**Kick-off memo: knee and leg for above-knee amputees**

Our prosthetics service fits and repairs limbs through its own workshop and small district clinics. Many wearers live where charging and electronic service are out of reach. We need a passive prosthetic knee joint, built into a complete right above-knee leg with socket, shin and foot. We will make 50 a year.

**What the wearer needs**
- No battery, motor or electronics.
- On the ground the knee holds firm before it bears half the wearer's weight, 400 N. It gives a little to soften the step, but never more than 20°.
- Off the ground it bends freely from the hip. After a 60° bend it straightens by itself within 0.5 s and lands without a knock.
- It bends at least 85° for sitting.

**Loads and life**
- Wearer: 80 kg.
- Proof loads on the ISO 10328 lines, measured forward of the shin axis:
  - heel: 2,065 N, from 81 mm at 650 mm height to −48 mm at the floor
  - toe: 1,811 N, from 55 mm at 650 mm height to 129 mm at the floor
- Bending moment in stance: 55 N m. Static twist: 50 N m.
- Three million steps, in dust, sweat and rain showers, without oiling of the main pivots.

**Size and mass**
- Knee, straight: at most 80 mm wide, 100 mm deep and 250 mm between the seats of its upper and lower couplings.
- Complete leg: at most 3.6 kg.
- The reference wearer's limb ends about 640 mm above the floor. Every socket follows its own wearer's limb.

**Must fit**
- Standard pyramid couplings, four M6 on a 36 mm square, 30 mm shin tube, foot with M10 bolt.

**Fitting**
- With hand tools, the clinic can set the load at which the knee firms up, the drag of the swing and the softness of its end.

Processes and suppliers are open.

**Design reasoning**

Positions are x forward and z up from the lower front pivot B, in mm. B lies on the shin axis, 460 above the floor.

**1. What the loads ask**

The knee has two opposite duties. Loaded, it must resist a 55 N m bending moment. Unloaded, a few newton metres from the hip must bend it. The wearer's weight is the only signal that tells the two apart.

The toe proof load is the hard case for the structure. At knee height its line runs about 77 ahead of the shin axis.

**2. Let the weight change the geometry**

- *A single hinge with a weight-operated brake* loses. A 40 mm drum with a friction of 0.3 needs 55 / (0.020 × 0.3) = 9.2 kN of squeeze, and the wearer supplies 0.8 kN.
- *A plain four-bar* is compact and sits well, but its geometry is the same loaded or not. If it is stable enough for stance, it resists the swing, and it gives no cushion.
- *A four-bar with one movable pivot* does both. I choose this.

The front links run from B to A (0, 103). The rear link runs from C (−23.5, 103) to D (−26, 61). D sits on a rocker that turns about E (−41, 36). Unloaded, the two link lines meet about 498 above B, near the hip, so the hip bends the knee easily.

Weight pushes the carrier down on a spring. A rod from the shin turns the rocker, and D moves forward and down. Once the link lines meet below B, a bending moment presses the linkage onto its extension stop. No catch is needed. The slide ends after 4 mm, where the polyurethane buffer alone bears 8.5 kN, so the wearer's weight doesn't reach it. There the rocker has turned by 16°, D has moved 6.4 forward and 5.2 down, the lines meet about 63 below B, and the thigh has yielded by 14°.

**3. Springs that act in the right order**

The unloaded knee must swing before it slides.

- Main spring: wire 4.5, 27.5 outside, 4.5 active coils, 76 N/mm. Fitted 2.5 short of its free length, it holds 190 N.
- Return spring: wire 1.8, 1.39 N/mm, 17.5 short of free, so 24 N. It pushes a brass plunger that straightens the leg through a short link.

I estimate that, with the brake as set and no friction in the bushes, the swing starts at 4.6 N m and the slide at 5.2 N m. That margin is thin. A stronger return spring would lock the knee before it bends, and a weaker one would not close it.

A polyurethane block under the rocker's toes cushions the end of the slide. A hardened spacer in a notch of the rockers ends the travel both ways.

**4. Links and pivots**

The toe load acts 96 ahead of D, and the front links stand 26 ahead of D. They carry 1.81 kN × 96 / 26 = 6.7 kN, and the rear link pulls with 4.9 kN.

- Each front link is 15 × 6 at the waist: 3.35 kN / 90 mm² = 37 N/mm², and the same across the eye at B. Aluminium 7075, which yields at about 500, is ample and keeps the mass down.
- The main pins are 10 mm hardened stainless steel in PTFE-lined bushes. 3.35 kN on 10 × 6 is 56 N/mm², which such bushes bear dry: they take about 140 in slow movement. Ball bearings under a 19 mm cap would not carry it.
- The column of the slide runs up between the carrier sides and through the axis of B, so B has a stub pin on each side in place of a through pin.
- Steel blocks on the head's cheeks meet cams on the rear link when the knee is straight. At full bend the head plate lands on a flat of the same link.
- Each rocker also carries an M3 screw and an empty 3 mm hole above D.

**5. One column for the slide**

At the foot of the slide the toe line runs 85 ahead of the axis, and the rear rod pushes 42 behind it. The bending is at most 1.81 kN × 127 mm = 230 N m.

Two guide rods outside the spring would each need 12.7 mm for the stress that one 16 mm column sees, and they jam if they are not parallel. The column uses the empty room inside the spring. Its stress is 230,000 / 399 = 576 N/mm², against a yield of about 650 for quenched and tempered 42CrMo4 bar thick enough for its foot. So it gets an R5 root and a hardened skin. The two 6 mm guide rods only hold the stage together and cushion its rebound.

Two bushes, 15 mm between middles, take about 15.3 kN each, or 64 N/mm². A flat tang in a keyway takes the twist.

**6. Swing control in the head**

A block between the cheeks holds a bought hydraulic absorber (M10×1, 6 J) and an acetal brake shoe that disc springs press on pin A. The same block ties down the head plate.

The fitter has three settings:
- rear rod and guide nuts: 38 N of main-spring preload a quarter turn (0.5 mm × 76 N/mm)
- brake screw: 0.18 N m of drag as set, up to 0.2, where its collar lands on the block
- depth of the absorber in its thread

**7. Socket and shin**

Each socket is one of a kind, so it is printed in PA12 from a limb scan. A hand laminate would need a mould for every wearer. Screws pull badly in nylon threads, so two steel nut bars lie in a solid pedestal. The putty round it is only a fairing. Couplings, clamp, foot and valve are bought.

**Making, at 50 a year**

- Plates, main links and damper block: milled from 7075, tumbled and anodised. Stop blocks and buffer shelf: milled from 42CrMo4. Plunger link: laser-cut from C45. Forging dies would serve too few pieces. Inner corners get cutter radii or reliefs.
- Pins, column and guide rods: turned, hardened and ground. Fillets stand at the roots of column and stub pins.
- Sleeve: turned and milled from 42CrMo4.
- Cup, plunger, caps, brake screw and spring seat: turned. The screw's hexagon is broached.
- Shin tube: sawn to 247 mm.
- Springs: coiled; the main one has ground ends.

**Assembly**

1. Press in the bushes, stub pins and nuts. Fit the stop blocks, and the absorber in its block.
2. Pin the plunger link to the rear link and the plunger.
3. Close the cheeks over the rear link and the block. Screw the head plate down.
4. Add the rockers with pin D and the rod, then the carrier sides with pin E, spacer and buffer.
5. Screw base, cup, sleeve and return spring under the sides.
6. Build the spring stage on the shin plate, slide it in, fit the guide nuts and pin the rod's foot.
7. Fit pin A, front links, caps, brake and upper pyramid. Bend the knee by hand: the rocker must stay on its stop.
8. Join foot, tube, clamp, knee and socket, and align them with the hip over or ahead of the shin axis.

For service, the brake screw and the absorber's slot face the front, and the absorber's lock nut is reached from below. The front links are pulled off pin A once their caps are off. Plunger, plunger link and tang need grease.

**Check against the brief**

| Target | Verdict |
|---|---|
| No power | Met |
| Firm by 400 N | Missed when the knee lands more than about 2° bent. Nearer to straight, to be tested; estimate 360 N on the shin axis as set. A quarter turn more preload uses up the margin, and half a turn misses the target |
| Bends freely off the ground | To be tested; estimate 4.6 N m, or 11 with a friction of 0.1 in the bushes. Friction holds back the slide too; whether the swing still starts first has to be worked out before release |
| Gives at most 20° | Met as drawn, 14° at the stop; moving D further adds to it |
| Straightens in 0.5 s, no knock | To be tested; estimate 0.35 s |
| Sitting, 85° | Met without the cover, 94°; to be tested with it |
| Proof loads, 55 N m in stance, 50 N m of twist | To be tested; the column is the most stressed piece. The 55 N m stay open until the knee is sure to lock with the load behind the shin axis |
| Three million steps, dust and rain | To be tested |
| 80 wide, 100 deep, 250 between couplings | Met without the cover: 69.4, 89.5 and 222.5; to be measured with it |
| 3.6 kg | To be weighed; the groups add up to about 3.2 without the cover |
| Limb end at 640 | Met, socket floor at about 637 |
| Standard couplings, three settings | Met for the couplings, the drag and the soft end. Open for the firming load: a quarter turn less preload starts the slide at about 4.3 N m, before the swing's 4.6, and a quarter turn more uses up the 400 N. The springs and the way of D must be matched anew to leave a range |

**Weak spots, and what must change**

The model that follows has neither the longer way of D, with springs matched to it, nor the cover yet, and both hold up its release.

- The lock forms only if the knee lands within about 2° of straight. Landing more bent can drop the wearer, so the rocker must move D further and let the lock form from a greater bend; how far has to be worked out against the 20° of yield, the 400 N and the thin margin by which the swing starts before the slide.
- With pivot friction, only about 0.4 N m is left to close the knee slowly. With more than 0.25 N m of brake drag it needs the swing's momentum, and the main spring needs a quarter turn more preload so that the swing still starts first. The wearer could then step onto an unlocked knee, so the brake ends below that. Its eight thin disc springs press with 119 N when the screw's collar lands, which gives 0.2 N m; thicker ones in pairs would reach 420 N and 0.7 N m. A test must show that the knee still closes slowly on worn, dusty bushes; if it doesn't, a shim under the collar lowers the limit. A fast walker has no stronger setting, and a worn shoe has to be replaced, as the screw can't follow it far.
- The knee relies on its alignment, with the hip over or ahead of the shin axis. Behind it, the weight can bend the knee before it locks. That stays open, as the 55 N m in stance put the load there: the longer way of D must lock the knee in this case too, and how far behind has to be worked out.
- The linkage is open and can pinch a finger or cloth. A removable cover must enclose it within the 80 × 100 and leave the 85° of bend. Its material and folds have to be worked out, and its drag has to be tested and the brake's limit lowered to suit: 0.25 N m of brake drag would use up almost all of the 0.4 N m that closes the knee, and the 0.2 at the collar leaves only about 0.1.
- I have taken the proof loads in the middle plane. The proof test adds their sideways offsets. They raise the column's 576 N/mm², which must be worked out with them first; if it comes too near the yield, the column needs a stronger steel or a larger diameter.

design.py (build123d, millimetres) builds the pieces and their assembly, and ends with product, the parts list, where each made piece names the folder of its shop programs. Its other words: bodies: what moves as one, the first standing still; joins: how the copies of a body hold; joints: a tree, each at 0 in the pose drawn; stops: copies that meet at the end of a range; loops: pins that close a linkage; followers: pushed along until they touch; springs: their two ends; order: each copy with the way it comes from, and how far; show: about six seconds of the product at work; stands: false if it is held, hung or bolted down; bends: pressed aside as the other moves; carries: the load of its use; yearly: how many are made in a year; spec: the ratings, loads, sizes and flows of such a product. Part 1 of 2:

FILE: design.py
"""Passive five-bar prosthetic knee with a weight-operated geometric lock, in a right above-knee leg."""

import math

from build123d import *


# ---- Axes: x forward and z up from the lower front pivot, which lies on the shin axis
KNEE_Z = 460  # lower front pivot above the floor
PIVOT_A = (0, 103)  # front link on the head
PIVOT_B = (0, 0)  # front link on the carrier
PIVOT_C = (-23.5, 103)  # rear link on the head
PIVOT_D = (-26, 61)  # rear link on the rocker
PIVOT_E = (-41, 36)  # rocker on the carrier
PIVOT_F = (-54, 30)  # rear rod on the rocker
PIVOT_G = (-42, -81)  # rear rod on the shin plate
PIVOT_H = (-12, 70)  # plunger link on the rear link
PIVOT_J = (-6, 48)  # plunger link on the plunger
SLIDE_TRAVEL = 4  # gives 14 degrees of stance flexion
SWING = 155  # at pivot C; the thigh then stands at 94 degrees to the shin
STRIDE_SWING = 122  # 62 degrees at the thigh, as in walking

# ---- Layers, from the middle plane outward
GAP = 1  # between two layers, filled by a bush's flange
REAR_LINK_T, ROCKER_T, SIDE_T, FRONT_LINK_T = 16, 6, 8, 6
ROCKER_Y = REAR_LINK_T / 2 + GAP
SIDE_Y = ROCKER_Y + ROCKER_T + GAP
FRONT_LINK_Y = SIDE_Y + SIDE_T + GAP
HUB_Y = SIDE_Y - GAP

# ---- Fits and edges
RUN, SLIP, PRESS, LIGHT_PRESS = 0.04, 0.02, 0.03, 0.02  # on the diameter; play comes off the shaft or is added to the hole
END_PLAY = 0.2
LEAD = 0.3  # lead-in of bores
EDGE = 0.5  # chamfer of shaft ends and of plates that a hand meets
PITCH = {3: 0.5, 4: 0.7, 5: 0.8, 6: 1, 8: 1.25, 10: 1.5}
CLEARANCE = {3: 3.4, 4: 4.5, 5: 5.5, 6: 6.6, 10: 11}
SINK = 2.24  # head of an ISO 10642 screw, in diameters
POINT, REAM_STOCK = 140, 0.2  # drill point; what a drill leaves for the reamer
DOWEL_D, DOWEL_SEAT_D, DOWEL_RUN_D = 4, 3.98, 4.05  # ISO 2338 m6

# ---- Pivots: the pins are pressed into their plates and run dry in PTFE-lined bushes
# Every screw without a lock nut is set with removable threadlocker
PIN_D = 10
JOURNAL_D = PIN_D + LIGHT_PRESS
PIN_SEAT = 3.5  # depth of the stop spacer's blind seats
PIN_C_SEAT, PIN_E_SEAT = 5, 4
BUSH_D, BUSH_L, BUSH_FLANGE_D, BUSH_FLANGE_T, BUSH_MOUTH = 12, 6, 18, 0.9, 0.8  # ISO 3547 flanged bush
BUSH_BORE = JOURNAL_D + RUN  # burnished to size once it is pressed in
STUB_FLANGE_D, STUB_FLANGE_T, STUB_ROOT_R = 18, 2, 0.8
STUB_NUT_D, STUB_HEAD_D, STUB_HEAD_T = 8, 14, 1.5
PIN_THREAD = {"A": (5, 10), "C": (4, 10.5), "D": (4, 8.5), "E": (6, 9.5), "spacer": (4, 9)}  # size, depth
CAP_D, CAP_T, CAP_CHAMFER = 19, 3.5, 1
WASHER_D = 12  # ISO 7093 M4, on pin D

# ---- Front link
LINK_EYE_D, LINK_WAIST, LINK_BLEND = 27, 15, 25

# ---- Head
HEAD_X, HEAD_Z = 4, 119.5  # middle and underside of the head plate
HEAD_L, HEAD_T, HEAD_CORNER = 46, 9, 2
HEAD_W = 2 * (SIDE_Y + SIDE_T)
HEAD_REAR, HEAD_FRONT = HEAD_X - HEAD_L / 2, HEAD_X + HEAD_L / 2
TENON_W, TENON_PLAY, RELIEF_D = 19, 0.06, 3.4
TENON_SCREW_PITCH, TENON_SCREW_Z, TENON_THREAD = 9, 4, 9.5
TENON_BORE = (7.5, 4.2)  # counterbore for M4
# Outlines run anticlockwise round circles (x, z, radius); a negative radius is a hollow
CHEEK = [(-30, 91, 5.5), (-20, 91, 5.5), (-10, 88, -4.5), (*PIVOT_A, 12), (HEAD_FRONT - 3, 99, 3),
         (HEAD_FRONT, HEAD_Z, 0), (-20, HEAD_Z + 6, -6), (-31, 118, 4)]
STOP_R, STOP_WAY, STOP_SPAN, STOP_T, STOP_CORNER = (9.4, 16), 253, 66, 6.5, 1.5  # about pivot C
STOP_SCREW_R, STOP_SCREW_SPAN = 12.5, 34
TONGUE_W, TONGUE_H, TONGUE_PLAY = 5, 2.3, 0.1  # keys the stop block into the cheek
STOP_BORE = (6, 3.2)  # counterbore for M3

# ---- Swing control, in a block between the cheeks that also ties the head plate down to them
BLOCK_REAR, BLOCK_UNDERSIDE, BLOCK_CHIN, BLOCK_FACE, BLOCK_WALL, BLOCK_CORNER, BLOCK_HOLLOW = -11, 110, 95.5, 7, 2, 1, 6.5
BLOCK_DOWELS, BLOCK_DOWEL_D, BLOCK_DOWEL_SEAT_D, BLOCK_DOWEL_L, BLOCK_DOWEL_DEPTH = [(2, 114.5), (19.5, 114.5)], 5, 4.98, 40, 4.5  # ISO 2338 m6
BLOCK_SCREW_X, BLOCK_THREAD = (-5.5, 11), 11.5
# The absorber's axis passes under pivot A; places along it count from there, forward and up
ABSORBER_TILT, ABSORBER_DROP, ABSORBER_Y = 35, 11.25, -4
ABSORBER_D, ABSORBER_PITCH, ABSORBER_L, ABSORBER_ROD_D, ABSORBER_SLOT = 10, 1, 36, 3, 1.5
ABSORBER_NUT_FLATS, ABSORBER_NUT_T = 12, 3
ABSORBER_TIP, ABSORBER_CAP_D, ABSORBER_CAP_L = -20, 8, 5  # with the knee straight
ABSORBER_STROKE, ABSORBER_SPARE = 7.5, 0.5  # the stop blocks take over before it bottoms
BRAKE_Y, BRAKE_SCREW_D, BRAKE_SCREW_L, BRAKE_THREAD = 8, 10, 9.1, 11
BRAKE_COLLAR, BRAKE_NECK, BRAKE_KEY = (14, 1.7), (7.7, 3), 4  # the collar lands on the block and ends the drag; the neck is its thread relief
SHOE_D, SHOE_L, SHOE_BITE = 8.3, 10, 1
DISC_SPRING_D, DISC_SPRING_BORE, DISC_STACK_L = 8, 4.2, 3.1  # 4.4 long when free; 0.18 N m of drag as set, 119 N and 0.2 N m at 2.9, where the collar lands

# ---- Rear link and plunger link
REAR_EYE_R, REAR_HUB_R, REAR_FOOT_R, REAR_LOBE_R, REAR_HOLLOW_R = 12, 9, 9.5, 5.5, 4.2
CAM_START, CAM_ROOT_R, CAM_FOOT_R = 120, 1.6, 1
SADDLE, SADDLE_R = (16, 22), 2.5  # the flat on the link's back, from pivot C; the head plate lands on it at full bend
ANVIL_R, ANVIL_DROP, ANVIL_HOLLOW = 4, 12.5, (-10.5, 87.2)  # strikes the absorber
SLOT_RUN, SLOT_D, SLOT_W = [(-1, 66.5), (-3, 54)], 32, 5.2
CONROD_T, CONROD_W = 5, 8

# ---- Rocker
ROCKER_DISC_R, ROCKER_EYE_R = 19.5, 12
OIL_SCREW_AT, SPARE_HOLE_AT, SPARE_HOLE_D = (-31, 75.5), (-39.5, 70), 3
ROCKER_BOSS_R, ROCKER_HUB_R = 5, 10
# The toe's sole lies level once the rocker has turned by TOE_LEVEL; its reach and drop count from pivot E
ROCKER_TOE_REACH, ROCKER_TOE_DROP, ROCKER_TOE_R, TOE_LEVEL = 23, 12, 2, 10
TOE_BOSS_AT, TOE_BOSS_R, TOE_Y = (-22, 28), 10, 1
SPACER_AT, SPACER_D = (-36, 23), 8

# ---- Carrier
BASE_Z, BASE_T, BASE_W = -22, 8, 53
BASE_TOP = BASE_Z + BASE_T
SIDE_REAR, SIDE_FRONT = -26, 25
CARRIER_SIDE = [(SIDE_REAR, BASE_TOP, 0), (SIDE_FRONT, BASE_TOP, 0), (14.5, -2, 4), (*PIVOT_B, 12), (-2.3, 18, -6), (-23.3, 37, -4.5),
                (*PIVOT_E, 13), (-47, 17, -6)]
GUIDE_X = (22.5, -28)
BASE_LUG_R, BASE_CORNER = 6.5, 2
FRAME_SCREW_X, FRAME_THREAD, FRAME_DOWEL_X, FRAME_DOWEL_DEPTH = 11, 8.5, -19, 5
FRAME_SCREW_Y = SIDE_Y + SIDE_T / 2
FLANGE_L, FLANGE_T, FLANGE_CORNER = 34, 5, 6
SLEEVE_D, SLEEVE_FOOT_D, SLEEVE_FOOT_H, SLEEVE_PILOT_H = 21, 25, 12, 2.2
SLEEVE_ROOT_R, FOOT_ROOT_R, PILOT_ROOT_R = 0.4, 1, 1.5
SLEEVE_TOP, SLEEVE_CAP_T = 16.5, 7
KEYWAY_L, KEYWAY_W, KEYWAY_R = 14.5, 9, 1.6  # through the sleeve's cap, for the column's tang
LINER_D, LINER_L = 18, 15  # ISO 3547 wrapped bush, two end to end
COLUMN_TOP = BASE_Z - FLANGE_T + 2 * LINER_L
SHELF_X, SHELF_Z, SHELF_W, SHELF_T, SHELF_SEAT, SHELF_CHAMFER, SHELF_SEAT_R = -24.5, 2.5, 15, 6, 3, 1, 1.6
BUFFER_L, BUFFER_W, BUFFER_H = 13, 28, 16.5  # the rocker's toes meet it as the knee locks
CUP_D, CUP_TOP, CUP_LIP_D, CUP_LIP_T = 31, 20, 33, 2

# ---- Plunger
PLUNGER_D, PLUNGER_PLAY, PLUNGER_TOP, PLUNGER_CHAMFER = 28, 0.08, 52, 1.5
SKIRT_Z, SKIRT_BORE, CROWN_Z = 2, 26, 41.5
PLUNGER_SLOT_X, PLUNGER_SLOT_Z, VENT_D = (-14, -1), 43, 2
GUDGEON_L, GUDGEON_SPOT_D = 20, 6
RETURN_SPRING = {"wire": 1.8, "outer": 25.2, "active_coils": 6, "free_length": 69}  # 1.4 N/mm, 24 N with the knee straight

# ---- Spring stage
SHIN_Z, SHIN_T, SHIN_L, SHIN_W, SHIN_CORNER, SHIN_LUG_R = -85, 8, 54, 52, 7, 6
SHIN_TOP = SHIN_Z + SHIN_T
TAIL_W, TAIL_END, TAIL_BLEND = 22, -48, 7
FORK_H, FORK_FRONT, FORK_W, FORK_ROOT, FORK_R = 12, -33.5, 8.2, -35, 3
SEAT_D, SEAT_TOP, SEAT_CHAMFER, SEAT_PLAY = 32, -70.5, 1.2, 0.2
COLUMN_D, COLUMN_ROOT_R, CENTRE_D = 16, 5, 4
COLUMN_Z, SPIDER_T, SPIDER_WAIST, SPIDER_EAR_R, SPIDER_HOLLOW_R, SPIDER_PLAY = -82, 6, 16, 6, 12, 0.1  # the column's four-armed foot
POCKET_ROOT_R = 1  # round the floor of its pocket; the foot is chamfered to clear it
SPIDER_TOP = COLUMN_Z + SPIDER_T
TANG_L, TANG_H, TANG_R = 13.5, 12, 1
MAIN_SPRING = {"wire": 4.5, "outer": 27.5, "active_coils": 4.5, "free_length": 46}  # 76 N/mm, 190 N at rest
MAIN_SPRING_L = BASE_Z - FLANGE_T - SEAT_TOP
RETURN_SPRING_L = CROWN_Z - BASE_Z - SLEEVE_FOOT_H
GUIDE_D, GUIDE_PLAY, GUIDE_BUSH_D, GUIDE_NECK = 6, 0.1, 8, 9.8
REBOUND_D, REBOUND_T, REBOUND_SQUEEZE = 11, 2, 0.2  # set by the guide nuts, once the rear rod has its length
GUIDE_L = BASE_TOP - SHIN_TOP  # from the shin plate to its shoulder
UNDERCUT_D, UNDERCUT_W = 3.9, 1.6  # thread relief for M5

# ---- Rear rod
ROD_D, ROD_THREAD, ROD_ENGAGED = 6, 15, 8
EYE_D, EYE_L, EYE_T, EYE_FLAT, EYE_THREAD = 9, 20, 8, 7.5, 10
EYE_HEAD_D, EYE_TAPER, EYE_BUSH_D = 12, (2, 7), 7
ROD_PIN_D, ROD_PIN_L, ROD_PIN_DEPTH = 5, 20, 6.2  # ISO 8734 m6, hardened; it slips into its holes
ROD_CENTRES = math.dist(PIVOT_F, PIVOT_G)
ROD_L = round(ROD_CENTRES - 2 * (EYE_L - ROD_ENGAGED))

# ---- Modular adapters: the standard pyramid and receiver, four M6 on a 36 mm square, 30 mm tube, M10 foot bolt
ADAPTER_SQUARE = 36
PYRAMID_W, PYRAMID_H, PYRAMID_TAPER = 16.5, 17, 15
DOME_R, DOME_H = 32, 6
SET_SCREW_H, SET_SCREW_L, SET_BOSS_D = 12.5, 12, 13
RECEIVER_R, RECEIVER_MOUTH_R, RECEIVER_BORE_R, RECEIVER_H, RECEIVER_ROOM = 19, 16, 12.5, 21, 19
UPPER_PLATE, UPPER_PLATE_T, LOWER_PLATE_T = 47, 4, 5
ANCHOR_H, FLUTE_Z, FLUTE_R = 25, 5, (6.5, 10.5)  # a flute under each of the four screws
TUBE_D, TUBE_WALL, TUBE_SEAT_H = 30, 2, 24
CLAMP_D, CLAMP_H, CLAMP_SLIT = 34, 54, 2
RING_D, RING_H, RING_LUG, RING_LUG_W, RING_SCREW_X = 40, 19, -25, 24, -20
ANKLE_D, ANKLE_H, ANKLE_SPIGOT_L = 34, 37, 30

# ---- Foot
FOOT_H, WELL_X, WELL_L, WELL_W = 72, -4, 90, 48
FOOT_PLATE_L, FOOT_PLATE_W, FOOT_PLATE_T, FOOT_HUB, FOOT_BOSS = 89, 47, 4, (40, 3), (18, 8)  # the hub lifts the set screws over the foot's rim
FOOT_BOLT_Z, FOOT_BOLT_WELL = 38, 22
# z, heel, tip x, tip y, half width at the heel, outer edge at waist, ball and toes, inner edge at waist, ball and toes
FOOT = [(-1, -56, 156, 10, 22, 30, 42, 30, 14, 36, 26), (4, -63, 168, 12, 28, 38, 48, 36, 21, 43, 33), (12, -67, 173, 13, 32, 43, 52, 38, 27, 47, 38),
        (22, -68, 163, 12, 33, 42, 48, 35, 31, 44, 35), (31, -67, 138, 9, 33, 39, 41, 29, 32, 39, 27), (41, -65, 103, 6, 32, 35, 34, 24, 32, 33, 20),
        (51, -62, 76, 3, 30, 33, 29, 20, 31, 29, 15), (61, -58, 58, 1, 27, 30, 26, 18, 29, 26, 12), (FOOT_H, -53, 46, 0, 24, 28, 24, 16, 28, 24, 11)]
TOES = [(179, 27, 12), (178, 9, 10), (175, -7, 9.5), (169, -22, 9), (160, -34, 8.5)]  # tip x, y, radius
TOE_L, TOE_LIFT = 55, 4

# ---- Socket: height above the floor, rear, front, outer side, inner side
SOCKET = [(626, 17, 35, -11, 5), (630, 4, 48, -24, 17), (640, -11, 61, -38, 30), (658, -26, 73, -52, 42), (682, -37, 83, -63, 49), (712, -45, 90, -70, 53),
          (745, -53, 95, -75, 55), (780, -59, 97, -78, 56), (812, -66, 102, -81, 61), (840, -75, 117, -84, 73), (868, -81, 131, -87, 79),
          (898, -81, 130, -87, 76), (928, -78, 122, -86, 71), (958, -75, 114, -84, 65), (990, -72, 106, -81, 59)]
SOCKET_WALL, BRIM_R = 4, 1.5
END_WALLS = [12, 10.5, 8, 5]  # the wall thickens toward the pedestal
BRIM, BRIM_TILT = [(-100, 985), (0, 889), (100, 843)], 13  # the trim line from the outer to the inner side, and its fall to the front
PEDESTAL_L, PEDESTAL_W, PEDESTAL_CORNER, PEDESTAL_FLARE, PEDESTAL_TOP = 58, 62, 5.5, 9, 682  # under the putty
NUT_BAR_W, NUT_BAR_T, NUT_BAR_LIFT, NUT_BAR_PLAY = 10, 5, 11, 0.4
# The duct runs from the socket's floor to the valve, at the rear of the inner side
DUCT_AT, DUCT_WAY, DUCT_RISE, DUCT_D, DUCT_L = (24, -3, 642), 158, 10, 4, 64
VALVE_D, VALVE_L, VALVE_BOSS_D, VALVE_WELL_D, VALVE_BUTTON = 14, 6, 20, 17, (6, 3)
# Height above the floor, rear, front, outer side, inner side, corner radius
PUTTY = [(618, -21.5, 29.5, -26, 26, 6), (626, -29, 35, -33, 33, 8), (636, -38, 35.5, -34.5, 33.5, 11), (650, -44, 30, -35, 32, 16), (666, -43, 16, -34, 30, 19),
         (682, -38, 6, -29, 20, 17), (696, -28, -2, -18, 4, 9)]
PUTTY_HOLLOW_AT, PUTTY_HOLLOW = (-53.5, 627.5), (16, 7.5)  # two hollows clear the rockers when the wearer leans on the bent knee

# ---- Heights that follow
HEAD_TOP = HEAD_Z + HEAD_T
UPPER_DOME_Z = HEAD_TOP + UPPER_PLATE_T
LOWER_DOME_Z = SHIN_Z - LOWER_PLATE_T
PEDESTAL_Z = KNEE_Z + UPPER_DOME_Z + ANCHOR_H
FOOT_DOME_Z = FOOT_H + FOOT_HUB[1]
FOOT_ADAPTER_DEPTH = FOOT_HUB[1] + FOOT_PLATE_T + FOOT_BOSS[1]
TUBE_Z = FOOT_DOME_Z + TUBE_SEAT_H
TUBE_L = KNEE_Z + LOWER_DOME_Z - TUBE_SEAT_H - TUBE_Z

ON_FLOOR = (Align.CENTER, Align.CENTER, Align.MIN)
HANGING = (Align.CENTER, Align.CENTER, Align.MAX)


def polar(centre, radius, angle):
    return (centre[0] + radius * math.cos(math.radians(angle)), centre[1] + radius * math.sin(math.radians(angle)))


def bearing(a, b):
    return math.degrees(math.atan2(b[1] - a[1], b[0] - a[0]))


def offset_from(centre, way, ahead, aside):
    """The point that lies ahead along a bearing, and then aside to the left of it."""
    return polar(polar(centre, ahead, way), aside, way + 90)


def on_absorber(along, drop=ABSORBER_DROP):
    return offset_from(PIVOT_A, ABSORBER_TILT, along, -drop)


def rocker_angle(travel):
    """Where the rod's top pin stands about pivot E when the shin has risen by travel."""
    foot = (PIVOT_G[0], PIVOT_G[1] + travel)
    arm, reach = math.dist(PIVOT_E, PIVOT_F), math.dist(PIVOT_E, foot)
    return bearing(PIVOT_E, foot) - math.degrees(math.acos((arm**2 + reach**2 - ROD_CENTRES**2) / (2 * arm * reach)))


ROCKER_SWING = rocker_angle(0) - rocker_angle(SLIDE_TRAVEL)
STOP_ANGLES = [STOP_WAY + way * STOP_SPAN / 2 for way in (-1, 1)]  # the cam meets the first face when the knee is straight
STOP_SCREWS = [polar(PIVOT_C, STOP_SCREW_R, STOP_WAY + way * STOP_SCREW_SPAN / 2) for way in (-1, 1)]
STOP_HOLES = [polar((0, 0), STOP_SCREW_R, way * STOP_SCREW_SPAN / 2) for way in (-1, 1)]
TENON_SCREWS = [(HEAD_X + way * TENON_SCREW_PITCH / 2, HEAD_Z + TENON_SCREW_Z) for way in (-1, 1)]
FRAME_SCREWS = [(i * FRAME_SCREW_X, j * FRAME_SCREW_Y) for i in (-1, 1) for j in (-1, 1)]
ADAPTER_SCREWS = [(i * ADAPTER_SQUARE / 2, j * ADAPTER_SQUARE / 2) for i in (-1, 1) for j in (-1, 1)]
SADDLE_OFF = HEAD_REAR - PIVOT_C[0]
REAR_LINK = [(*PIVOT_C, REAR_EYE_R), (*offset_from(PIVOT_C, SWING, SADDLE_OFF + REAR_HOLLOW_R, SADDLE[0]), -REAR_HOLLOW_R),
             (*offset_from(PIVOT_C, SWING, SADDLE_OFF - SADDLE_R, SADDLE[1]), SADDLE_R), (*PIVOT_D, REAR_FOOT_R), (*PIVOT_H, REAR_LOBE_R),
             (*on_absorber(ABSORBER_TIP - ANVIL_R, ANVIL_DROP), ANVIL_R), (*ANVIL_HOLLOW, -REAR_HOLLOW_R)]
ROCKER_TOE = offset_from(PIVOT_E, TOE_LEVEL, ROCKER_TOE_REACH, ROCKER_TOE_R - ROCKER_TOE_DROP)
ROCKER = [(*PIVOT_E, ROCKER_DISC_R), (*ROCKER_TOE, ROCKER_TOE_R), (-19.5, 39.5, -6), (*PIVOT_D, ROCKER_EYE_R), (*OIL_SCREW_AT, 4.5),
          (-38.3, 77.6, -2.5), (*SPARE_HOLE_AT, 5), (-53, 63.5, -9)]
ROCKER_HUB_L = HUB_Y - FORK_W / 2
PIN_SCREW_AT = (PIVOT_G[0], (TAIL_W + FORK_W) / 4)  # locks the rod's foot pin in the left prong
# A set screw stands square to a face of the pyramid: its tip, and the way out along it
SET_SCREW_TIP = Pos(PYRAMID_W / 2 - (PYRAMID_H - SET_SCREW_H) * math.tan(math.radians(PYRAMID_TAPER)), 0, SET_SCREW_H) * Rot(0, 90 + PYRAMID_TAPER, 0)
SET_SCREW_WAYS = [Rot(0, 0, angle) * SET_SCREW_TIP for angle in (0, 90, 180, 270)]


# ======== Sketch and hole features


def outline(circles):
    """The face inside a line drawn taut round the circles."""
    normals = []
    for a, b in zip(circles, circles[1:] + circles[:1]):
        normals.append(bearing(a, b) - math.degrees(math.acos((a[2] - b[2]) / math.dist(a[:2], b[:2]))))
    with BuildSketch() as sketch:
        with BuildLine():
            for k, (x, y, r) in enumerate(circles):
                before, after, following = normals[k - 1], normals[k], circles[(k + 1) % len(circles)]
                if r:
                    turn = (after - before) % 360 if r > 0 else -((before - after) % 360)
                    ThreePointArc(*[polar((x, y), r, before + turn * share) for share in (0, 0.5, 1)])
                Line(polar((x, y), r, after), polar(following, following[2], after))
        make_face()
    return sketch.sketch


def sector(centre, radius, start, end):
    with BuildSketch() as sketch:
        with BuildLine():
            rim = CenterArc(centre, radius, start, end - start)
            Polyline(rim @ 1, centre, rim @ 0)
        make_face()
    return sketch.sketch


def obround(a, b, width):
    with BuildSketch() as sketch:
        SlotCenterPoint((Vector(a) + Vector(b)) / 2, b, width)
    return sketch.sketch


def turned(*points):
    """The half section (radius, z), revolved about z."""
    with BuildPart() as part:
        with BuildSketch(Plane.XZ):
            with BuildLine():
                Polyline(*points, close=True)
            make_face()
        revolve(axis=Axis.Z)
    return part.part


def drill_tip(d):
    return d / 2 / math.tan(math.radians(POINT / 2))


def drilled_depth(size, depth):
    return depth + 2.5 * PITCH[size]


def tapped(size, depth):
    """A blind tapped hole, down from z = 0."""
    core, floor = size - PITCH[size], drilled_depth(size, depth)
    return turned((0, 0), (size / 2, 0), (size / 2, -depth), (core / 2, -depth), (core / 2, -floor), (0, -floor - drill_tip(core)))


def seat(d, depth, through=False):
    """A fitted bore with its lead-in, down from z = 0."""
    end = [(d / 2, LEAD - depth), (d / 2 + LEAD, -depth)] if through else [(d / 2, -depth)]
    return turned((0, 0), (d / 2 + LEAD, 0), (d / 2, -LEAD), *end, (0, -depth))


def reamed(d, depth):
    """A blind dowel hole, down from z = 0."""
    core, floor = round(d - REAM_STOCK, 1), depth + 1
    return turned((0, 0), (d / 2 + LEAD, 0), (d / 2, -LEAD), (d / 2, -depth), (core / 2, -depth), (core / 2, -floor), (0, -floor - drill_tip(core)))


def countersunk(size, depth):
    head, hole = SINK * size / 2, CLEARANCE[size] / 2
    return turned((0, 0), (head, 0), (hole, hole - head), (hole, -depth), (0, -depth))


def counterbored(size, bore, depth):
    return turned((0, 0), (bore[0] / 2, 0), (bore[0] / 2, -bore[1]), (CLEARANCE[size] / 2, -bore[1]), (CLEARANCE[size] / 2, -depth), (0, -depth))


def cut(feature, *places):
    with Locations(*places):
        add(feature, mode=Mode.SUBTRACT)


def from_below(x, y, z=0):
    return Pos(x, y, z) * Rot(180, 0, 0)


def facing(origin, way):
    return Plane(origin, z_dir=way).location


def other_hand(piece):
    with BuildPart() as part:
        add(piece)
        mirror(about=Plane.XY, mode=Mode.REPLACE)
    return part.part


# ======== Linkage: plates are drawn as seen from the right, with z outward


def make_front_link():
    with BuildPart() as link:
        with BuildSketch() as shape:
            with Locations(PIVOT_A, PIVOT_B):
                Circle(LINK_EYE_D / 2)
            Rectangle(LINK_WAIST, PIVOT_A[1], align=(Align.CENTER, Align.MIN))
            fillet([v for v in shape.vertices() if abs(abs(v.X) - LINK_WAIST / 2) < 1e-6], LINK_BLEND)
        extrude(amount=FRONT_LINK_T)
        chamfer(link.edges().group_by(Axis.Z)[-1], EDGE)
        cut(seat(PIN_D, FRONT_LINK_T, True), (*PIVOT_A, FRONT_LINK_T))
        cut(seat(BUSH_D, FRONT_LINK_T, True), (*PIVOT_B, FRONT_LINK_T))
    return link.part


def make_right_cheek():
    with BuildPart() as cheek:
        with BuildSketch():
            add(outline(CHEEK))
            with Locations((HEAD_X, HEAD_Z)):
                with GridLocations(TENON_W - TENON_PLAY + RELIEF_D, 0, 2, 1):
                    Circle(RELIEF_D / 2, mode=Mode.SUBTRACT)
                Rectangle(TENON_W - TENON_PLAY, HEAD_T - END_PLAY, align=(Align.CENTER, Align.MIN))
        extrude(amount=SIDE_T)
        extrude(obround(*STOP_SCREWS, TONGUE_W), amount=TONGUE_H + END_PLAY, mode=Mode.SUBTRACT)
        cut(seat(BUSH_D, SIDE_T, True), (*PIVOT_A, SIDE_T))
        cut(seat(PIN_D, PIN_C_SEAT), from_below(*PIVOT_C))
        cut(reamed(BLOCK_DOWEL_D + SLIP, BLOCK_DOWEL_DEPTH), *[from_below(*at) for at in BLOCK_DOWELS])
        cut(countersunk(4, SIDE_T), (*PIVOT_C, SIDE_T))
        cut(counterbored(4, TENON_BORE, SIDE_T), *[(*at, SIDE_T) for at in TENON_SCREWS])
        cut(counterbored(3, STOP_BORE, SIDE_T), *[(*at, SIDE_T) for at in STOP_SCREWS])
    return cheek.part


def make_left_cheek():
    return other_hand(make_right_cheek())


def make_head_plate():
    with BuildPart() as plate:
        with BuildSketch():
            RectangleRounded(HEAD_L, HEAD_W, HEAD_CORNER)
            with GridLocations(0, HEAD_W, 1, 2):
                Rectangle(TENON_W, 2 * SIDE_T, mode=Mode.SUBTRACT)
            with GridLocations(TENON_W, 2 * SIDE_Y + RELIEF_D, 2, 2):
                Circle(RELIEF_D / 2, mode=Mode.SUBTRACT)
        extrude(amount=HEAD_T)
        with Locations(*ADAPTER_SCREWS):
            Hole(6 / 2)
        cut(countersunk(6, HEAD_T), *[(x - HEAD_X, 0, HEAD_T) for x in BLOCK_SCREW_X])
        cut(tapped(4, TENON_THREAD), *[facing((x - HEAD_X, way * SIDE_Y, TENON_SCREW_Z), (0, way, 0)) for x, _ in TENON_SCREWS for way in (-1, 1)])
    return plate.part


def make_stop_block():
    """Drawn about pivot C; z = 0 is the face that bears on the cheek."""
    with BuildPart() as block:
        with BuildSketch() as shape:
            add(sector((0, 0), STOP_R[1], -STOP_SPAN / 2, STOP_SPAN / 2))
            Circle(STOP_R[0], mode=Mode.SUBTRACT)
            fillet(shape.vertices(), STOP_CORNER)
        extrude(amount=-STOP_T)
        extrude(obround(*STOP_HOLES, TONGUE_W - TONGUE_PLAY), amount=TONGUE_H)
        with Locations(*STOP_HOLES):
            Hole(3 / 2)
    return block.part


def make_rear_link():
    stop = STOP_ANGLES[0]
    with BuildPart() as link:
        extrude(outline(REAR_LINK), amount=REAR_LINK_T / 2, both=True)
        with BuildSketch() as cam:  # meets the stop block when the knee is straight
            add(outline(REAR_LINK))
            add(sector(PIVOT_C, STOP_R[1], CAM_START, stop), mode=Mode.INTERSECT)
            with Locations(PIVOT_C):
                Circle(REAR_HUB_R)
            fillet([cam.vertices().sort_by_distance((*polar(PIVOT_C, REAR_HUB_R, angle), 0))[0] for angle in (CAM_START, stop)], CAM_ROOT_R)
        extrude(amount=HUB_Y, both=True)
        feet = [edge for way in (-1, 1) for edge in link.edges().filter_by_position(Axis.Z, *2 * [way * REAR_LINK_T / 2]) if edge.is_interior]
        fillet(feet, CAM_FOOT_R)
        extrude(obround(*SLOT_RUN, SLOT_D), amount=SLOT_W / 2, both=True, mode=Mode.SUBTRACT)
        cut(seat(BUSH_D, 2 * HUB_Y, True), (*PIVOT_C, HUB_Y))
        cut(seat(BUSH_D, REAR_LINK_T, True), (*PIVOT_D, REAR_LINK_T / 2))
        cut(seat(DOWEL_SEAT_D, REAR_LINK_T, True), (*PIVOT_H, REAR_LINK_T / 2))
    return link.part


def rocker_shape():
    radius, start = math.dist(PIVOT_E, SPACER_AT), bearing(PIVOT_E, SPACER_AT)
    corners = [(radius, start), (radius + SPACER_D, start), (radius + SPACER_D, start + ROCKER_SWING), (radius, start + ROCKER_SWING)]
    with BuildSketch() as shape:
        add(outline(ROCKER))
        add(outline([(*polar(PIVOT_E, *corner), SPACER_D / 2) for corner in corners]), mode=Mode.SUBTRACT)  # ends the slide's travel
        with Locations(Pos(*PIVOT_E) * Rot(0, 0, TOE_LEVEL) * Pos(SPACER_AT[0] - PIVOT_E[0], -ROCKER_TOE_DROP)):
            Rectangle(ROCKER_TOE_REACH, ROCKER_DISC_R, align=(Align.MIN, Align.MAX), mode=Mode.SUBTRACT)  # the toe's sole
    return shape.sketch


def make_right_rocker():
    """On the inner face a web carries the rod's pin, the hub and the toe; the toe reaches on to the middle of the buffer."""
    web = ROCKER_HUB_L - ROCKER_T
    with BuildPart() as rocker:
        extrude(rocker_shape(), amount=ROCKER_T)
        with BuildSketch():
            add(rocker_shape())
            add(outline([(*PIVOT_F, ROCKER_BOSS_R), (*TOE_BOSS_AT, TOE_BOSS_R), (*PIVOT_E, ROCKER_HUB_R)]), mode=Mode.INTERSECT)
        extrude(amount=-web)
        with BuildSketch():
            add(rocker_shape())
            with Locations(TOE_BOSS_AT):
                Circle(TOE_BOSS_R, mode=Mode.INTERSECT)
        extrude(amount=TOE_Y - ROCKER_Y)
        cut(seat(BUSH_D, ROCKER_HUB_L, True), (*PIVOT_E, ROCKER_T))
        cut(seat(PIN_D, ROCKER_T, True), (*PIVOT_D, ROCKER_T))
        cut(reamed(ROD_PIN_D + SLIP, ROD_PIN_DEPTH), from_below(*PIVOT_F, -web))
        with Locations(OIL_SCREW_AT):
            Hole(3 / 2)
        with Locations(SPARE_HOLE_AT):
            Hole(SPARE_HOLE_D / 2)
    return rocker.part


def make_left_rocker():
    return other_hand(make_right_rocker())


def shelf_seat():
    with BuildSketch() as shape:
        with Locations((SHELF_X, SHELF_Z + SHELF_T / 2)):
            RectangleRounded(SHELF_W + 2 * RUN, SHELF_T + 2 * RUN, SHELF_SEAT_R)
    return shape.sketch


def make_right_carrier_side():
    with BuildPart() as side:
        extrude(outline(CARRIER_SIDE), amount=SIDE_T)
        cut(seat(STUB_FLANGE_D, STUB_FLANGE_T), (*PIVOT_B, SIDE_T))
        cut(seat(STUB_HEAD_D + EDGE, STUB_HEAD_T), from_below(*PIVOT_B))
        cut(seat(STUB_NUT_D, SIDE_T), from_below(*PIVOT_B, STUB_HEAD_T))
        extrude(shelf_seat(), amount=SHELF_SEAT, mode=Mode.SUBTRACT)
        cut(seat(PIN_D, PIN_E_SEAT), from_below(*PIVOT_E))
        cut(countersunk(6, SIDE_T), (*PIVOT_E, SIDE_T))
        cut(seat(SPACER_D, PIN_SEAT), from_below(*SPACER_AT))
        cut(countersunk(4, SIDE_T), (*SPACER_AT, SIDE_T))
        cut(tapped(5, FRAME_THREAD), *[facing((way * FRAME_SCREW_X, BASE_TOP, SIDE_T / 2), (0, -1, 0)) for way in (-1, 1)])
        cut(reamed(DOWEL_D + SLIP, FRAME_DOWEL_DEPTH + 1), facing((FRAME_DOWEL_X, BASE_TOP, SIDE_T / 2), (0, -1, 0)))
    return side.part


def make_left_carrier_side():
    return other_hand(make_right_carrier_side())


def make_carrier_base():
    front, rear, y = SIDE_FRONT + 1 - BASE_CORNER, SIDE_REAR - 1 + BASE_CORNER, BASE_W / 2 - BASE_CORNER
    with BuildPart() as base:
        extrude(outline([(front, -y, BASE_CORNER), (GUIDE_X[0], 0, BASE_LUG_R), (front, y, BASE_CORNER),
                         (rear, y, BASE_CORNER), (GUIDE_X[1], 0, BASE_LUG_R), (rear, -y, BASE_CORNER)]), amount=BASE_T)
        cut(seat(CUP_D, BASE_T), (0, 0, BASE_T))
        cut(seat(CUP_LIP_D + EDGE, CUP_LIP_T), from_below(0, 0))
        cut(seat(GUIDE_BUSH_D, BASE_T, True), *[(x, 0, BASE_T) for x in GUIDE_X])
        cut(seat(DOWEL_SEAT_D, BASE_T, True), *[(FRAME_DOWEL_X, way * FRAME_SCREW_Y, BASE_T) for way in (-1, 1)])
        with Locations(*FRAME_SCREWS):
            Hole(CLEARANCE[5] / 2)
    return base.part


def make_buffer_shelf():
    """Bridges the carrier sides, and is shut in their pockets."""
    with BuildPart() as shelf:
        Box(SHELF_W, 2 * (SIDE_Y + SHELF_SEAT) - END_PLAY, SHELF_T, align=ON_FLOOR)
        chamfer(shelf.edges().filter_by(Plane.XY), SHELF_CHAMFER)
    return shelf.part


def make_stance_buffer():
    """Polyurethane of 60 Shore D (85 MPa). At the end of the slide it is squeezed by a sixth, and bears 115 N m about pivot E, or 8.5 kN on the slide."""
    with BuildPart() as buffer:
        Box(BUFFER_L, BUFFER_W, BUFFER_H, align=ON_FLOOR)
    return buffer.part


# ======== Pivots


def make_pivot_bush(length=BUSH_L):
    """The flange stands on z = 0 and serves as the thrust washer."""
    with BuildPart() as bush:
        Cylinder((BUSH_D + PRESS) / 2, length, align=HANGING)
        chamfer(bush.edges().group_by(Axis.Z)[0], LEAD)
        Cylinder(BUSH_FLANGE_D / 2, BUSH_FLANGE_T, align=ON_FLOOR)
        Hole(BUSH_BORE / 2)
        chamfer(bush.edges().group_by(Axis.Z)[-1].sort_by(SortBy.RADIUS)[0], BUSH_MOUTH)
    return bush.part


def tapped_pin(d, half, thread):
    """A plain pin about z = 0 with both ends tapped."""
    with BuildPart() as pin:
        Cylinder(d / 2, 2 * half)
        chamfer(pin.edges().filter_by(GeomType.CIRCLE), EDGE)
        cut(tapped(*thread), (0, 0, half), from_below(0, 0, -half))
    return pin.part


PINS = {  # diameter, half length, thread; the caps and washers are clamped on the pins' ends
    "A": (JOURNAL_D, FRONT_LINK_Y + FRONT_LINK_T, PIN_THREAD["A"]),
    "C": (JOURNAL_D, SIDE_Y + PIN_C_SEAT, PIN_THREAD["C"]),
    "D": (JOURNAL_D, HUB_Y, PIN_THREAD["D"]),
    "E": (JOURNAL_D, SIDE_Y + PIN_E_SEAT, PIN_THREAD["E"]),
    "spacer": (SPACER_D - SLIP, SIDE_Y + PIN_SEAT, PIN_THREAD["spacer"]),
}
STUB_L = GAP + FRONT_LINK_T + END_PLAY
STUB_NUT_L = SIDE_T - STUB_FLANGE_T - END_PLAY


def make_pin_a():
    return tapped_pin(*PINS["A"])


def make_pin_c():
    return tapped_pin(*PINS["C"])


def make_pin_d():
    return tapped_pin(*PINS["D"])


def make_pin_e():
    return tapped_pin(*PINS["E"])


def make_stop_spacer():
    return tapped_pin(*PINS["spacer"])


def make_stub_pin():
    """The flange, below z = 0, is sunk in the carrier side; the cap's screw runs through to the nut and clamps it there."""
    with BuildPart() as pin:
        Cylinder((STUB_FLANGE_D + LIGHT_PRESS) / 2, STUB_FLANGE_T, align=HANGING)
        Cylinder(JOURNAL_D / 2, STUB_L, align=ON_FLOOR)
        fillet(pin.edges().filter_by(GeomType.CIRCLE).filter_by_position(Axis.Z, 0, 0).sort_by(SortBy.RADIUS)[0], STUB_ROOT_R)
        chamfer(pin.edges().group_by(Axis.Z)[-1], LEAD)
        Hole(CLEARANCE[5] / 2)
    return pin.part


def make_stub_nut():
    """Pressed into the carrier side from within."""
    with BuildPart() as nut:
        Cylinder(STUB_HEAD_D / 2, STUB_HEAD_T, align=ON_FLOOR)
        Cylinder((STUB_NUT_D + PRESS) / 2, STUB_NUT_L, align=ON_FLOOR)
        chamfer(nut.edges().group_by(Axis.Z)[-1], LEAD)
        Hole(5 / 2)
    return nut.part


def make_pivot_cap():
    with BuildPart() as cap:
        Cylinder(CAP_D / 2, CAP_T, align=ON_FLOOR)
        chamfer(cap.edges().group_by(Axis.Z)[-1], CAP_CHAMFER)
        cut(countersunk(5, CAP_T), (0, 0, CAP_T))
    return cap.part


# ======== Swing control


def make_damper_block():
    """Drawn as seen from the right, about the middle plane."""
    corner, chin = on_absorber(BLOCK_FACE, ABSORBER_DROP + ABSORBER_D / 2 + BLOCK_WALL), (HEAD_FRONT, BLOCK_CHIN)
    hollow = (corner[0] - (BLOCK_UNDERSIDE - corner[1]) * math.tan(math.radians(ABSORBER_TILT)), BLOCK_UNDERSIDE)
    with BuildPart() as block:
        with BuildSketch() as shape:
            Polygon((BLOCK_REAR, HEAD_Z), (BLOCK_REAR, BLOCK_UNDERSIDE), hollow, corner, chin, (HEAD_FRONT, HEAD_Z), align=None)
            for at, radius in ((hollow, BLOCK_HOLLOW), (corner, BLOCK_CORNER), (chin, BLOCK_CORNER)):
                fillet(shape.vertices().sort_by_distance((*at, 0))[0], radius)
        extrude(amount=SIDE_Y, both=True)
        cut(seat(BLOCK_DOWEL_SEAT_D, 2 * SIDE_Y, True), *[(*at, SIDE_Y) for at in BLOCK_DOWELS])
        cut(tapped(6, BLOCK_THREAD), *[facing((x, HEAD_Z, 0), (0, 1, 0)) for x in BLOCK_SCREW_X])
        with Locations(facing((*on_absorber(BLOCK_FACE), -ABSORBER_Y), (*polar((0, 0), 1, ABSORBER_TILT), 0))):
            Cylinder(ABSORBER_D / 2, ABSORBER_L, align=ON_FLOOR, mode=Mode.SUBTRACT)
        with Locations(facing((HEAD_FRONT, PIVOT_A[1], -BRAKE_Y), (1, 0, 0))):
            CounterBoreHole((BRAKE_SCREW_D - PITCH[BRAKE_SCREW_D]) / 2, BRAKE_SCREW_D / 2, BRAKE_THREAD, HEAD_FRONT)
    return block.part


def make_brake_shoe():
    """Rubs on pin A, whose axis lies along x; z = 0 is the bottom of its hollow. The screw behind it sets the drag."""
    with BuildPart() as shoe:
        with Locations((0, 0, -SHOE_BITE)):
            Cylinder(SHOE_D / 2, SHOE_L + SHOE_BITE, align=ON_FLOOR)
        with Locations((0, 0, -JOURNAL_D / 2)):
            Cylinder(JOURNAL_D / 2, 2 * SHOE_D, rotation=(0, 90, 0), mode=Mode.SUBTRACT)
    return shoe.part


def make_brake_screw():
    """z = 0 is the underside of its collar."""
    (collar, height), (neck, relief) = BRAKE_COLLAR, BRAKE_NECK
    head = [(BRAKE_SCREW_D / 2, -relief), (neck / 2, -relief), (neck / 2, 0), (collar / 2, 0), (collar / 2, height - EDGE), (collar / 2 - EDGE, height), (0, height)]
    return screw(BRAKE_SCREW_D, BRAKE_SCREW_L, head, BRAKE_KEY)


def make_absorber_body():
    """Threaded from end to end; z = 0 is the nose, where the rod comes out."""
    with BuildPart() as body:
        Cylinder(ABSORBER_D / 2, ABSORBER_L, align=ON_FLOOR)
        chamfer(body.edges().filter_by(GeomType.CIRCLE), EDGE)
        Hole((ABSORBER_ROD_D + RUN) / 2, ABSORBER_L / 2)
        with Locations((0, 0, ABSORBER_L)):
            Box(ABSORBER_D, ABSORBER_SLOT, ABSORBER_SLOT, align=HANGING, mode=Mode.SUBTRACT)
    return body.part


def make_absorber_rod():
    """z = 0 is the face of its nylon cap."""
    with BuildPart() as rod:
        Cylinder(ABSORBER_CAP_D / 2, ABSORBER_CAP_L, align=ON_FLOOR)
        chamfer(rod.edges().group_by(Axis.Z)[0], EDGE)
        Cylinder(ABSORBER_ROD_D / 2, ABSORBER_CAP_L + ABSORBER_L / 2, align=ON_FLOOR)
    return rod.part


# ======== Extension assist


def make_plunger_link():
    with BuildPart() as link:
        extrude(obround(PIVOT_H, PIVOT_J, CONROD_W), amount=CONROD_T)
        with Locations(PIVOT_H, PIVOT_J):
            Hole(DOWEL_RUN_D / 2)
    return link.part


def make_plunger():
    with BuildPart() as plunger:
        with Locations((0, 0, SKIRT_Z)):
            Cylinder((PLUNGER_D - PLUNGER_PLAY) / 2, PLUNGER_TOP - SKIRT_Z, align=ON_FLOOR)
        chamfer(plunger.edges().group_by(Axis.Z)[-1], PLUNGER_CHAMFER)
        chamfer(plunger.edges().group_by(Axis.Z)[0], EDGE)
        cut(seat(SKIRT_BORE, CROWN_Z - SKIRT_Z), from_below(0, 0, SKIRT_Z))
        with BuildSketch(Plane.XY.offset(PLUNGER_SLOT_Z)):
            with Locations((sum(PLUNGER_SLOT_X) / 2, 0)):
                SlotCenterToCenter(PLUNGER_SLOT_X[1] - PLUNGER_SLOT_X[0], SLOT_W)
        extrude(amount=PLUNGER_TOP - PLUNGER_SLOT_Z, mode=Mode.SUBTRACT)
        with Locations(facing((PIVOT_J[0], -PLUNGER_D / 2, PIVOT_J[1]), (0, -1, 0))):
            CounterBoreHole(DOWEL_SEAT_D / 2, GUDGEON_SPOT_D / 2, (PLUNGER_D - GUDGEON_L) / 2)
        with Locations((PLUNGER_SLOT_X[1], 0, PLUNGER_SLOT_Z)):
            Hole(VENT_D / 2)  # vents the room under the crown
    return plunger.part


def make_plunger_cup():
    height = CUP_TOP - BASE_Z
    with BuildPart() as cup:
        Cylinder((CUP_D - RUN) / 2, height, align=ON_FLOOR)
        chamfer(cup.edges().group_by(Axis.Z)[-1], EDGE)
        Cylinder(CUP_LIP_D / 2, CUP_LIP_T, align=ON_FLOOR)
        cut(seat(PLUNGER_D, height), (0, 0, height))
        chamfer(cup.edges().group_by(Axis.Z)[0].sort_by(SortBy.RADIUS)[0], PILOT_ROOT_R)  # clears the root of the sleeve's pilot
    return cup.part


def coil_room(spring, length):
    with BuildPart() as coil:
        Cylinder(spring["outer"] / 2, length, align=ON_FLOOR)
        Hole(spring["outer"] / 2 - spring["wire"])
    return coil.part


def make_return_spring():
    return coil_room(RETURN_SPRING, RETURN_SPRING_L)


# ======== Spring stage


def make_main_spring():
    return coil_room(MAIN_SPRING, MAIN_SPRING_L)

def make_guide_sleeve():
    """z = 0 is the face that bears on the carrier base; the flange seats the main spring, and the foot the return spring."""
    with BuildPart() as sleeve:
        Cylinder(SLEEVE_D / 2, SLEEVE_TOP - BASE_Z, align=ON_FLOOR)
        chamfer(sleeve.edges().group_by(Axis.Z)[-1], EDGE)
        for d, height, radius in ((SLEEVE_FOOT_D, SLEEVE_FOOT_H, SLEEVE_ROOT_R), (PLUNGER_D - RUN, SLEEVE_PILOT_H, FOOT_ROOT_R)):
            Cylinder(d / 2, height, align=ON_FLOOR)
            root, rim = sleeve.edges().filter_by(GeomType.CIRCLE).filter_by_position(Axis.Z, height, height).sort_by(SortBy.RADIUS)
            fillet(root, radius)
        with BuildSketch():
            RectangleRounded(FLANGE_L, BASE_W, FLANGE_CORNER)
        extrude(amount=-FLANGE_T)
        fillet(sleeve.faces().filter_by(Plane.XY).sort_by(Axis.Z)[1].inner_wires()[0].edges(), PILOT_ROOT_R)
        cut(seat(LINER_D, SLEEVE_TOP - SLEEVE_CAP_T - BASE_Z + FLANGE_T), from_below(0, 0, -FLANGE_T))
        with BuildSketch(Plane.XY.offset(SLEEVE_TOP - BASE_Z)):
            RectangleRounded(KEYWAY_L, KEYWAY_W, KEYWAY_R)
        extrude(amount=-SLEEVE_CAP_T, mode=Mode.SUBTRACT)
        cut(countersunk(5, FLANGE_T), *[from_below(*at, -FLANGE_T) for at in FRAME_SCREWS])
    return sleeve.part


def spider(play=0):
    """The outline of the column's foot: an ear on each of the adapter's four screws."""
    circles = []
    for way in range(0, 360, 90):
        circles += [(*polar((0, 0), SPIDER_WAIST + SPIDER_HOLLOW_R, way), play - SPIDER_HOLLOW_R),
                    (*offset_from((0, 0), way, ADAPTER_SQUARE / 2, ADAPTER_SQUARE / 2), SPIDER_EAR_R + play)]
    return outline(circles)


def make_column():
    """z = 0 is the underside of its foot. It carries the leg's bending across the slide, and by its tang the twist."""
    height, radius = COLUMN_TOP - COLUMN_Z, (COLUMN_D - RUN) / 2
    with BuildPart() as column:
        Cylinder(COLUMN_D, height, align=ON_FLOOR)
        with BuildSketch(Plane.XY.offset(height)):
            RectangleRounded(TANG_L, KEYWAY_W - RUN, TANG_R)
        extrude(amount=TANG_H)
        fillet(column.faces().filter_by(Plane.XY).sort_by(Axis.Z)[1].inner_wires()[0].edges(), TANG_R)
        chamfer(column.edges().group_by(Axis.Z)[-1], EDGE)
        Cylinder(radius, height + TANG_H, align=ON_FLOOR, mode=Mode.INTERSECT)
        extrude(spider(), amount=SPIDER_T)
        fillet(column.faces().filter_by(Plane.XY).sort_by(Axis.Z)[1].inner_wires()[0].edges(), COLUMN_ROOT_R)
        chamfer(column.edges().group_by(Axis.Z)[0], POCKET_ROOT_R)
        with Locations(*ADAPTER_SCREWS):
            Hole(6 / 2)
        cut(turned((0, 0), (CENTRE_D / 2, 0), (0, -CENTRE_D / 2 / math.tan(math.radians(30)))), (0, 0, height + TANG_H))  # centre hole
    return column.part


def make_spring_seat():
    """Stands on the column's foot, at z = 0, and bridges the fillet."""
    height, bore = SEAT_TOP - SPIDER_TOP, (COLUMN_D + SEAT_PLAY) / 2
    return turned((bore + COLUMN_ROOT_R, 0), (SEAT_D / 2, 0), (SEAT_D / 2, height - SEAT_CHAMFER), (SEAT_D / 2 - SEAT_CHAMFER, height),
                  (bore, height), (bore, COLUMN_ROOT_R))


def make_guide_rod():
    """Holds the spring stage together and cushions its rebound. Below z = 0 it is pressed into the shin plate; M5 at the top."""
    with BuildPart() as rod:
        Cylinder((GUIDE_D + LIGHT_PRESS) / 2, SHIN_T, align=HANGING)
        chamfer(rod.edges().group_by(Axis.Z)[0], EDGE)
        Cylinder((GUIDE_D - GUIDE_PLAY) / 2, GUIDE_L, align=ON_FLOOR)
        Cylinder(UNDERCUT_D / 2, GUIDE_L + UNDERCUT_W, align=ON_FLOOR)
        with Locations((0, 0, GUIDE_L + UNDERCUT_W)):
            Cylinder(5 / 2, GUIDE_NECK - UNDERCUT_W, align=ON_FLOOR)
        chamfer(rod.edges().group_by(Axis.Z)[-1], EDGE)
    return rod.part


def make_guide_bush():
    with BuildPart() as bush:
        Cylinder((GUIDE_BUSH_D + PRESS) / 2, BASE_T, align=HANGING)
        chamfer(bush.edges().group_by(Axis.Z)[0], LEAD)
        cut(seat(GUIDE_D, BASE_T, True), (0, 0, 0))
    return bush.part


def make_rebound_washer():
    with BuildPart() as washer:
        Cylinder(REBOUND_D / 2, REBOUND_T, align=ON_FLOOR)
        Hole(GUIDE_D / 2)
    return washer.part


def make_shin_plate():
    x, y, pin_z = SHIN_L / 2 - SHIN_CORNER, SHIN_W / 2 - SHIN_CORNER, PIVOT_G[1] - SHIN_Z
    left = [(x, y, SHIN_CORNER), (-x, y, SHIN_CORNER), (-SHIN_L / 2 - TAIL_BLEND, TAIL_W / 2 + TAIL_BLEND, -TAIL_BLEND),
            (TAIL_END + BASE_CORNER, TAIL_W / 2 - BASE_CORNER, BASE_CORNER)]
    with BuildPart() as plate:
        extrude(outline([(GUIDE_X[0], 0, SHIN_LUG_R), *left, *[(u, -v, r) for u, v, r in reversed(left)]]), amount=SHIN_T)
        with BuildSketch(Plane.XY.offset(pin_z)):
            with Locations((TAIL_END, 0)):
                RectangleRounded(FORK_FRONT - TAIL_END, TAIL_W, BASE_CORNER, align=(Align.MIN, Align.CENTER))
        extrude(amount=FORK_H / 2, both=True)
        with BuildSketch(Plane.XY.offset(pin_z)):
            with Locations((TAIL_END, 0)):
                RectangleRounded(2 * (FORK_ROOT - TAIL_END), FORK_W, FORK_R)
        extrude(amount=FORK_H / 2, both=True, mode=Mode.SUBTRACT)
        with BuildSketch(Plane.XY.offset(COLUMN_Z - SHIN_Z)):
            add(spider(SPIDER_PLAY))
        extrude(amount=SHIN_T, mode=Mode.SUBTRACT)
        fillet(plate.edges(Select.LAST).group_by(Axis.Z)[0], POCKET_ROOT_R)
        with Locations(*ADAPTER_SCREWS):
            Hole(CLEARANCE[6] / 2)
        cut(seat(GUIDE_D, SHIN_T), *[(at, 0, SHIN_T) for at in GUIDE_X])
        cut(seat(ROD_PIN_D + SLIP, TAIL_W), facing((PIVOT_G[0], -TAIL_W / 2, pin_z), (0, -1, 0)))
        with Locations((*PIN_SCREW_AT, pin_z)):
            Cylinder(3 / 2, FORK_H, align=ON_FLOOR, mode=Mode.SUBTRACT)
    return plate.part


def make_rear_rod():
    """A turnbuckle, M6 right-handed at the top and left-handed at the foot. It turns by hand once the guide nuts are run down to take the main spring;
    a quarter turn changes that spring's preload by 38 N, and half a turn from the drawn length is the most."""
    with BuildPart() as rod:
        Cylinder(ROD_D / 2, ROD_L)
        chamfer(rod.edges().filter_by(GeomType.CIRCLE), EDGE)
    return rod.part


def make_rod_eye():
    """The pin lies along y through the origin, and the shank points up."""
    with BuildPart() as eye:
        add(turned((0, 0), (EYE_HEAD_D / 2, 0), (EYE_HEAD_D / 2, EYE_TAPER[0]), (EYE_D / 2, EYE_TAPER[1]), (EYE_D / 2, EYE_L), (0, EYE_L)))
        chamfer(eye.edges().group_by(Axis.Z)[-1], EDGE)
        Sphere(EYE_HEAD_D / 2, arc_size2=0, align=HANGING)
        with Locations((0, 0, EYE_FLAT)):
            with GridLocations(0, EYE_T + EYE_HEAD_D, 1, 2):
                Box(2 * EYE_HEAD_D, EYE_HEAD_D, 2 * EYE_HEAD_D, align=HANGING, mode=Mode.SUBTRACT)
        with Locations(Plane.XZ):
            Hole(EYE_BUSH_D / 2)
        cut(tapped(ROD_D, EYE_THREAD), (0, 0, EYE_L))
    return eye.part


# ======== Shin tube and socket


def make_shin_tube():
    with BuildPart() as tube:
        Cylinder(TUBE_D / 2, TUBE_L, align=ON_FLOOR)
        Hole(TUBE_D / 2 - TUBE_WALL)
    return tube.part


def lofted(rows, walls=None):
    """A smooth body through level ovals; with a wall for each, the room inside it."""
    with BuildPart() as body:
        for k, (z, x0, x1, y0, y1) in enumerate(rows):
            below, above, wall = rows[max(k - 1, 0)], rows[min(k + 1, len(rows) - 1)], walls[k] if walls else 0
            slopes = [math.atan2(abs(b - a), above[0] - below[0]) for a, b in zip(below[1:], above[1:])]
            x0, x1, y0, y1 = [v + way * wall * math.cos(s) for v, way, s in zip((x0, x1, y0, y1), (1, -1, 1, -1), slopes)]
            with BuildSketch(Plane.XY.offset(z + wall * math.sin(sum(slopes) / 4))):
                with Locations(((x0 + x1) / 2, (y0 + y1) / 2)):
                    Ellipse((x1 - x0) / 2, (y1 - y0) / 2)
        loft()
    return body.part


DUCT = Pos(*DUCT_AT) * Rot(0, 0, DUCT_WAY) * Rot(0, 90 - DUCT_RISE, 0)
VALVE_PLACE = DUCT * Pos(0, 0, DUCT_L)
NUT_BAR_HOLES = [(way * ADAPTER_SQUARE / 2, 0) for way in (-1, 1)]
NUT_BARS = [Pos(HEAD_X, way * ADAPTER_SQUARE / 2, PEDESTAL_Z + NUT_BAR_LIFT) for way in (-1, 1)]


def socket_blank():
    """The socket's outside, with the pedestal that takes a four-hole adapter and the boss for the valve."""
    with BuildPart() as blank:
        for z, *size in ((PEDESTAL_Z, UPPER_PLATE, UPPER_PLATE), (PEDESTAL_Z + PEDESTAL_FLARE, PEDESTAL_L, PEDESTAL_W), (PEDESTAL_TOP, UPPER_PLATE, UPPER_PLATE)):
            with BuildSketch(Plane((HEAD_X, 0, z))):
                RectangleRounded(*size, PEDESTAL_CORNER)
        loft(ruled=True)
        with Locations(VALVE_PLACE):
            Cylinder(VALVE_BOSS_D / 2, DUCT_L / 2, align=HANGING)
        add(lofted(SOCKET))
    return blank.part


def make_socket():
    with BuildPart() as socket:
        add(socket_blank())
        add(lofted(SOCKET, END_WALLS + [SOCKET_WALL] * (len(SOCKET) - len(END_WALLS))), mode=Mode.SUBTRACT)
        outer, middle, inner = [(y, z - BRIM[1][1]) for y, z in BRIM]
        with BuildSketch(Pos(0, 0, BRIM[1][1]) * Rot(0, BRIM_TILT, 0) * Plane.YZ.location):
            with BuildLine():
                ThreePointArc(outer, middle, inner)
                Polyline(inner, (inner[0], 2 * outer[1]), (outer[0], 2 * outer[1]), outer)
            make_face()
        extrude(amount=200, both=True, mode=Mode.SUBTRACT)
        fillet(socket.faces().filter_by(GeomType.CYLINDER).sort_by(Axis.Z)[-1].edges(), BRIM_R)
        with BuildSketch(*[Plane(bar) for bar in NUT_BARS]):  # slots, open to the rear
            add(obround((-PEDESTAL_L / 2, 0), NUT_BAR_HOLES[1], NUT_BAR_W + NUT_BAR_PLAY))
        extrude(amount=NUT_BAR_T + 2 * NUT_BAR_PLAY, mode=Mode.SUBTRACT)
        with Locations(*[(HEAD_X + x, y, PEDESTAL_Z) for x, y in ADAPTER_SCREWS]):
            Cylinder(CLEARANCE[6] / 2, NUT_BAR_LIFT, align=ON_FLOOR, mode=Mode.SUBTRACT)
        with Locations(VALVE_PLACE):
            CounterBoreHole(DUCT_D / 2, VALVE_D / 2 + END_PLAY, VALVE_L, DUCT_L)
    return socket.part


def make_nut_bar():
    """Lies in the pedestal and takes two of the adapter's screws."""
    with BuildPart() as bar:
        extrude(obround(*NUT_BAR_HOLES, NUT_BAR_W), amount=NUT_BAR_T)
        with Locations(*NUT_BAR_HOLES):
            Hole(6 / 2)
    return bar.part
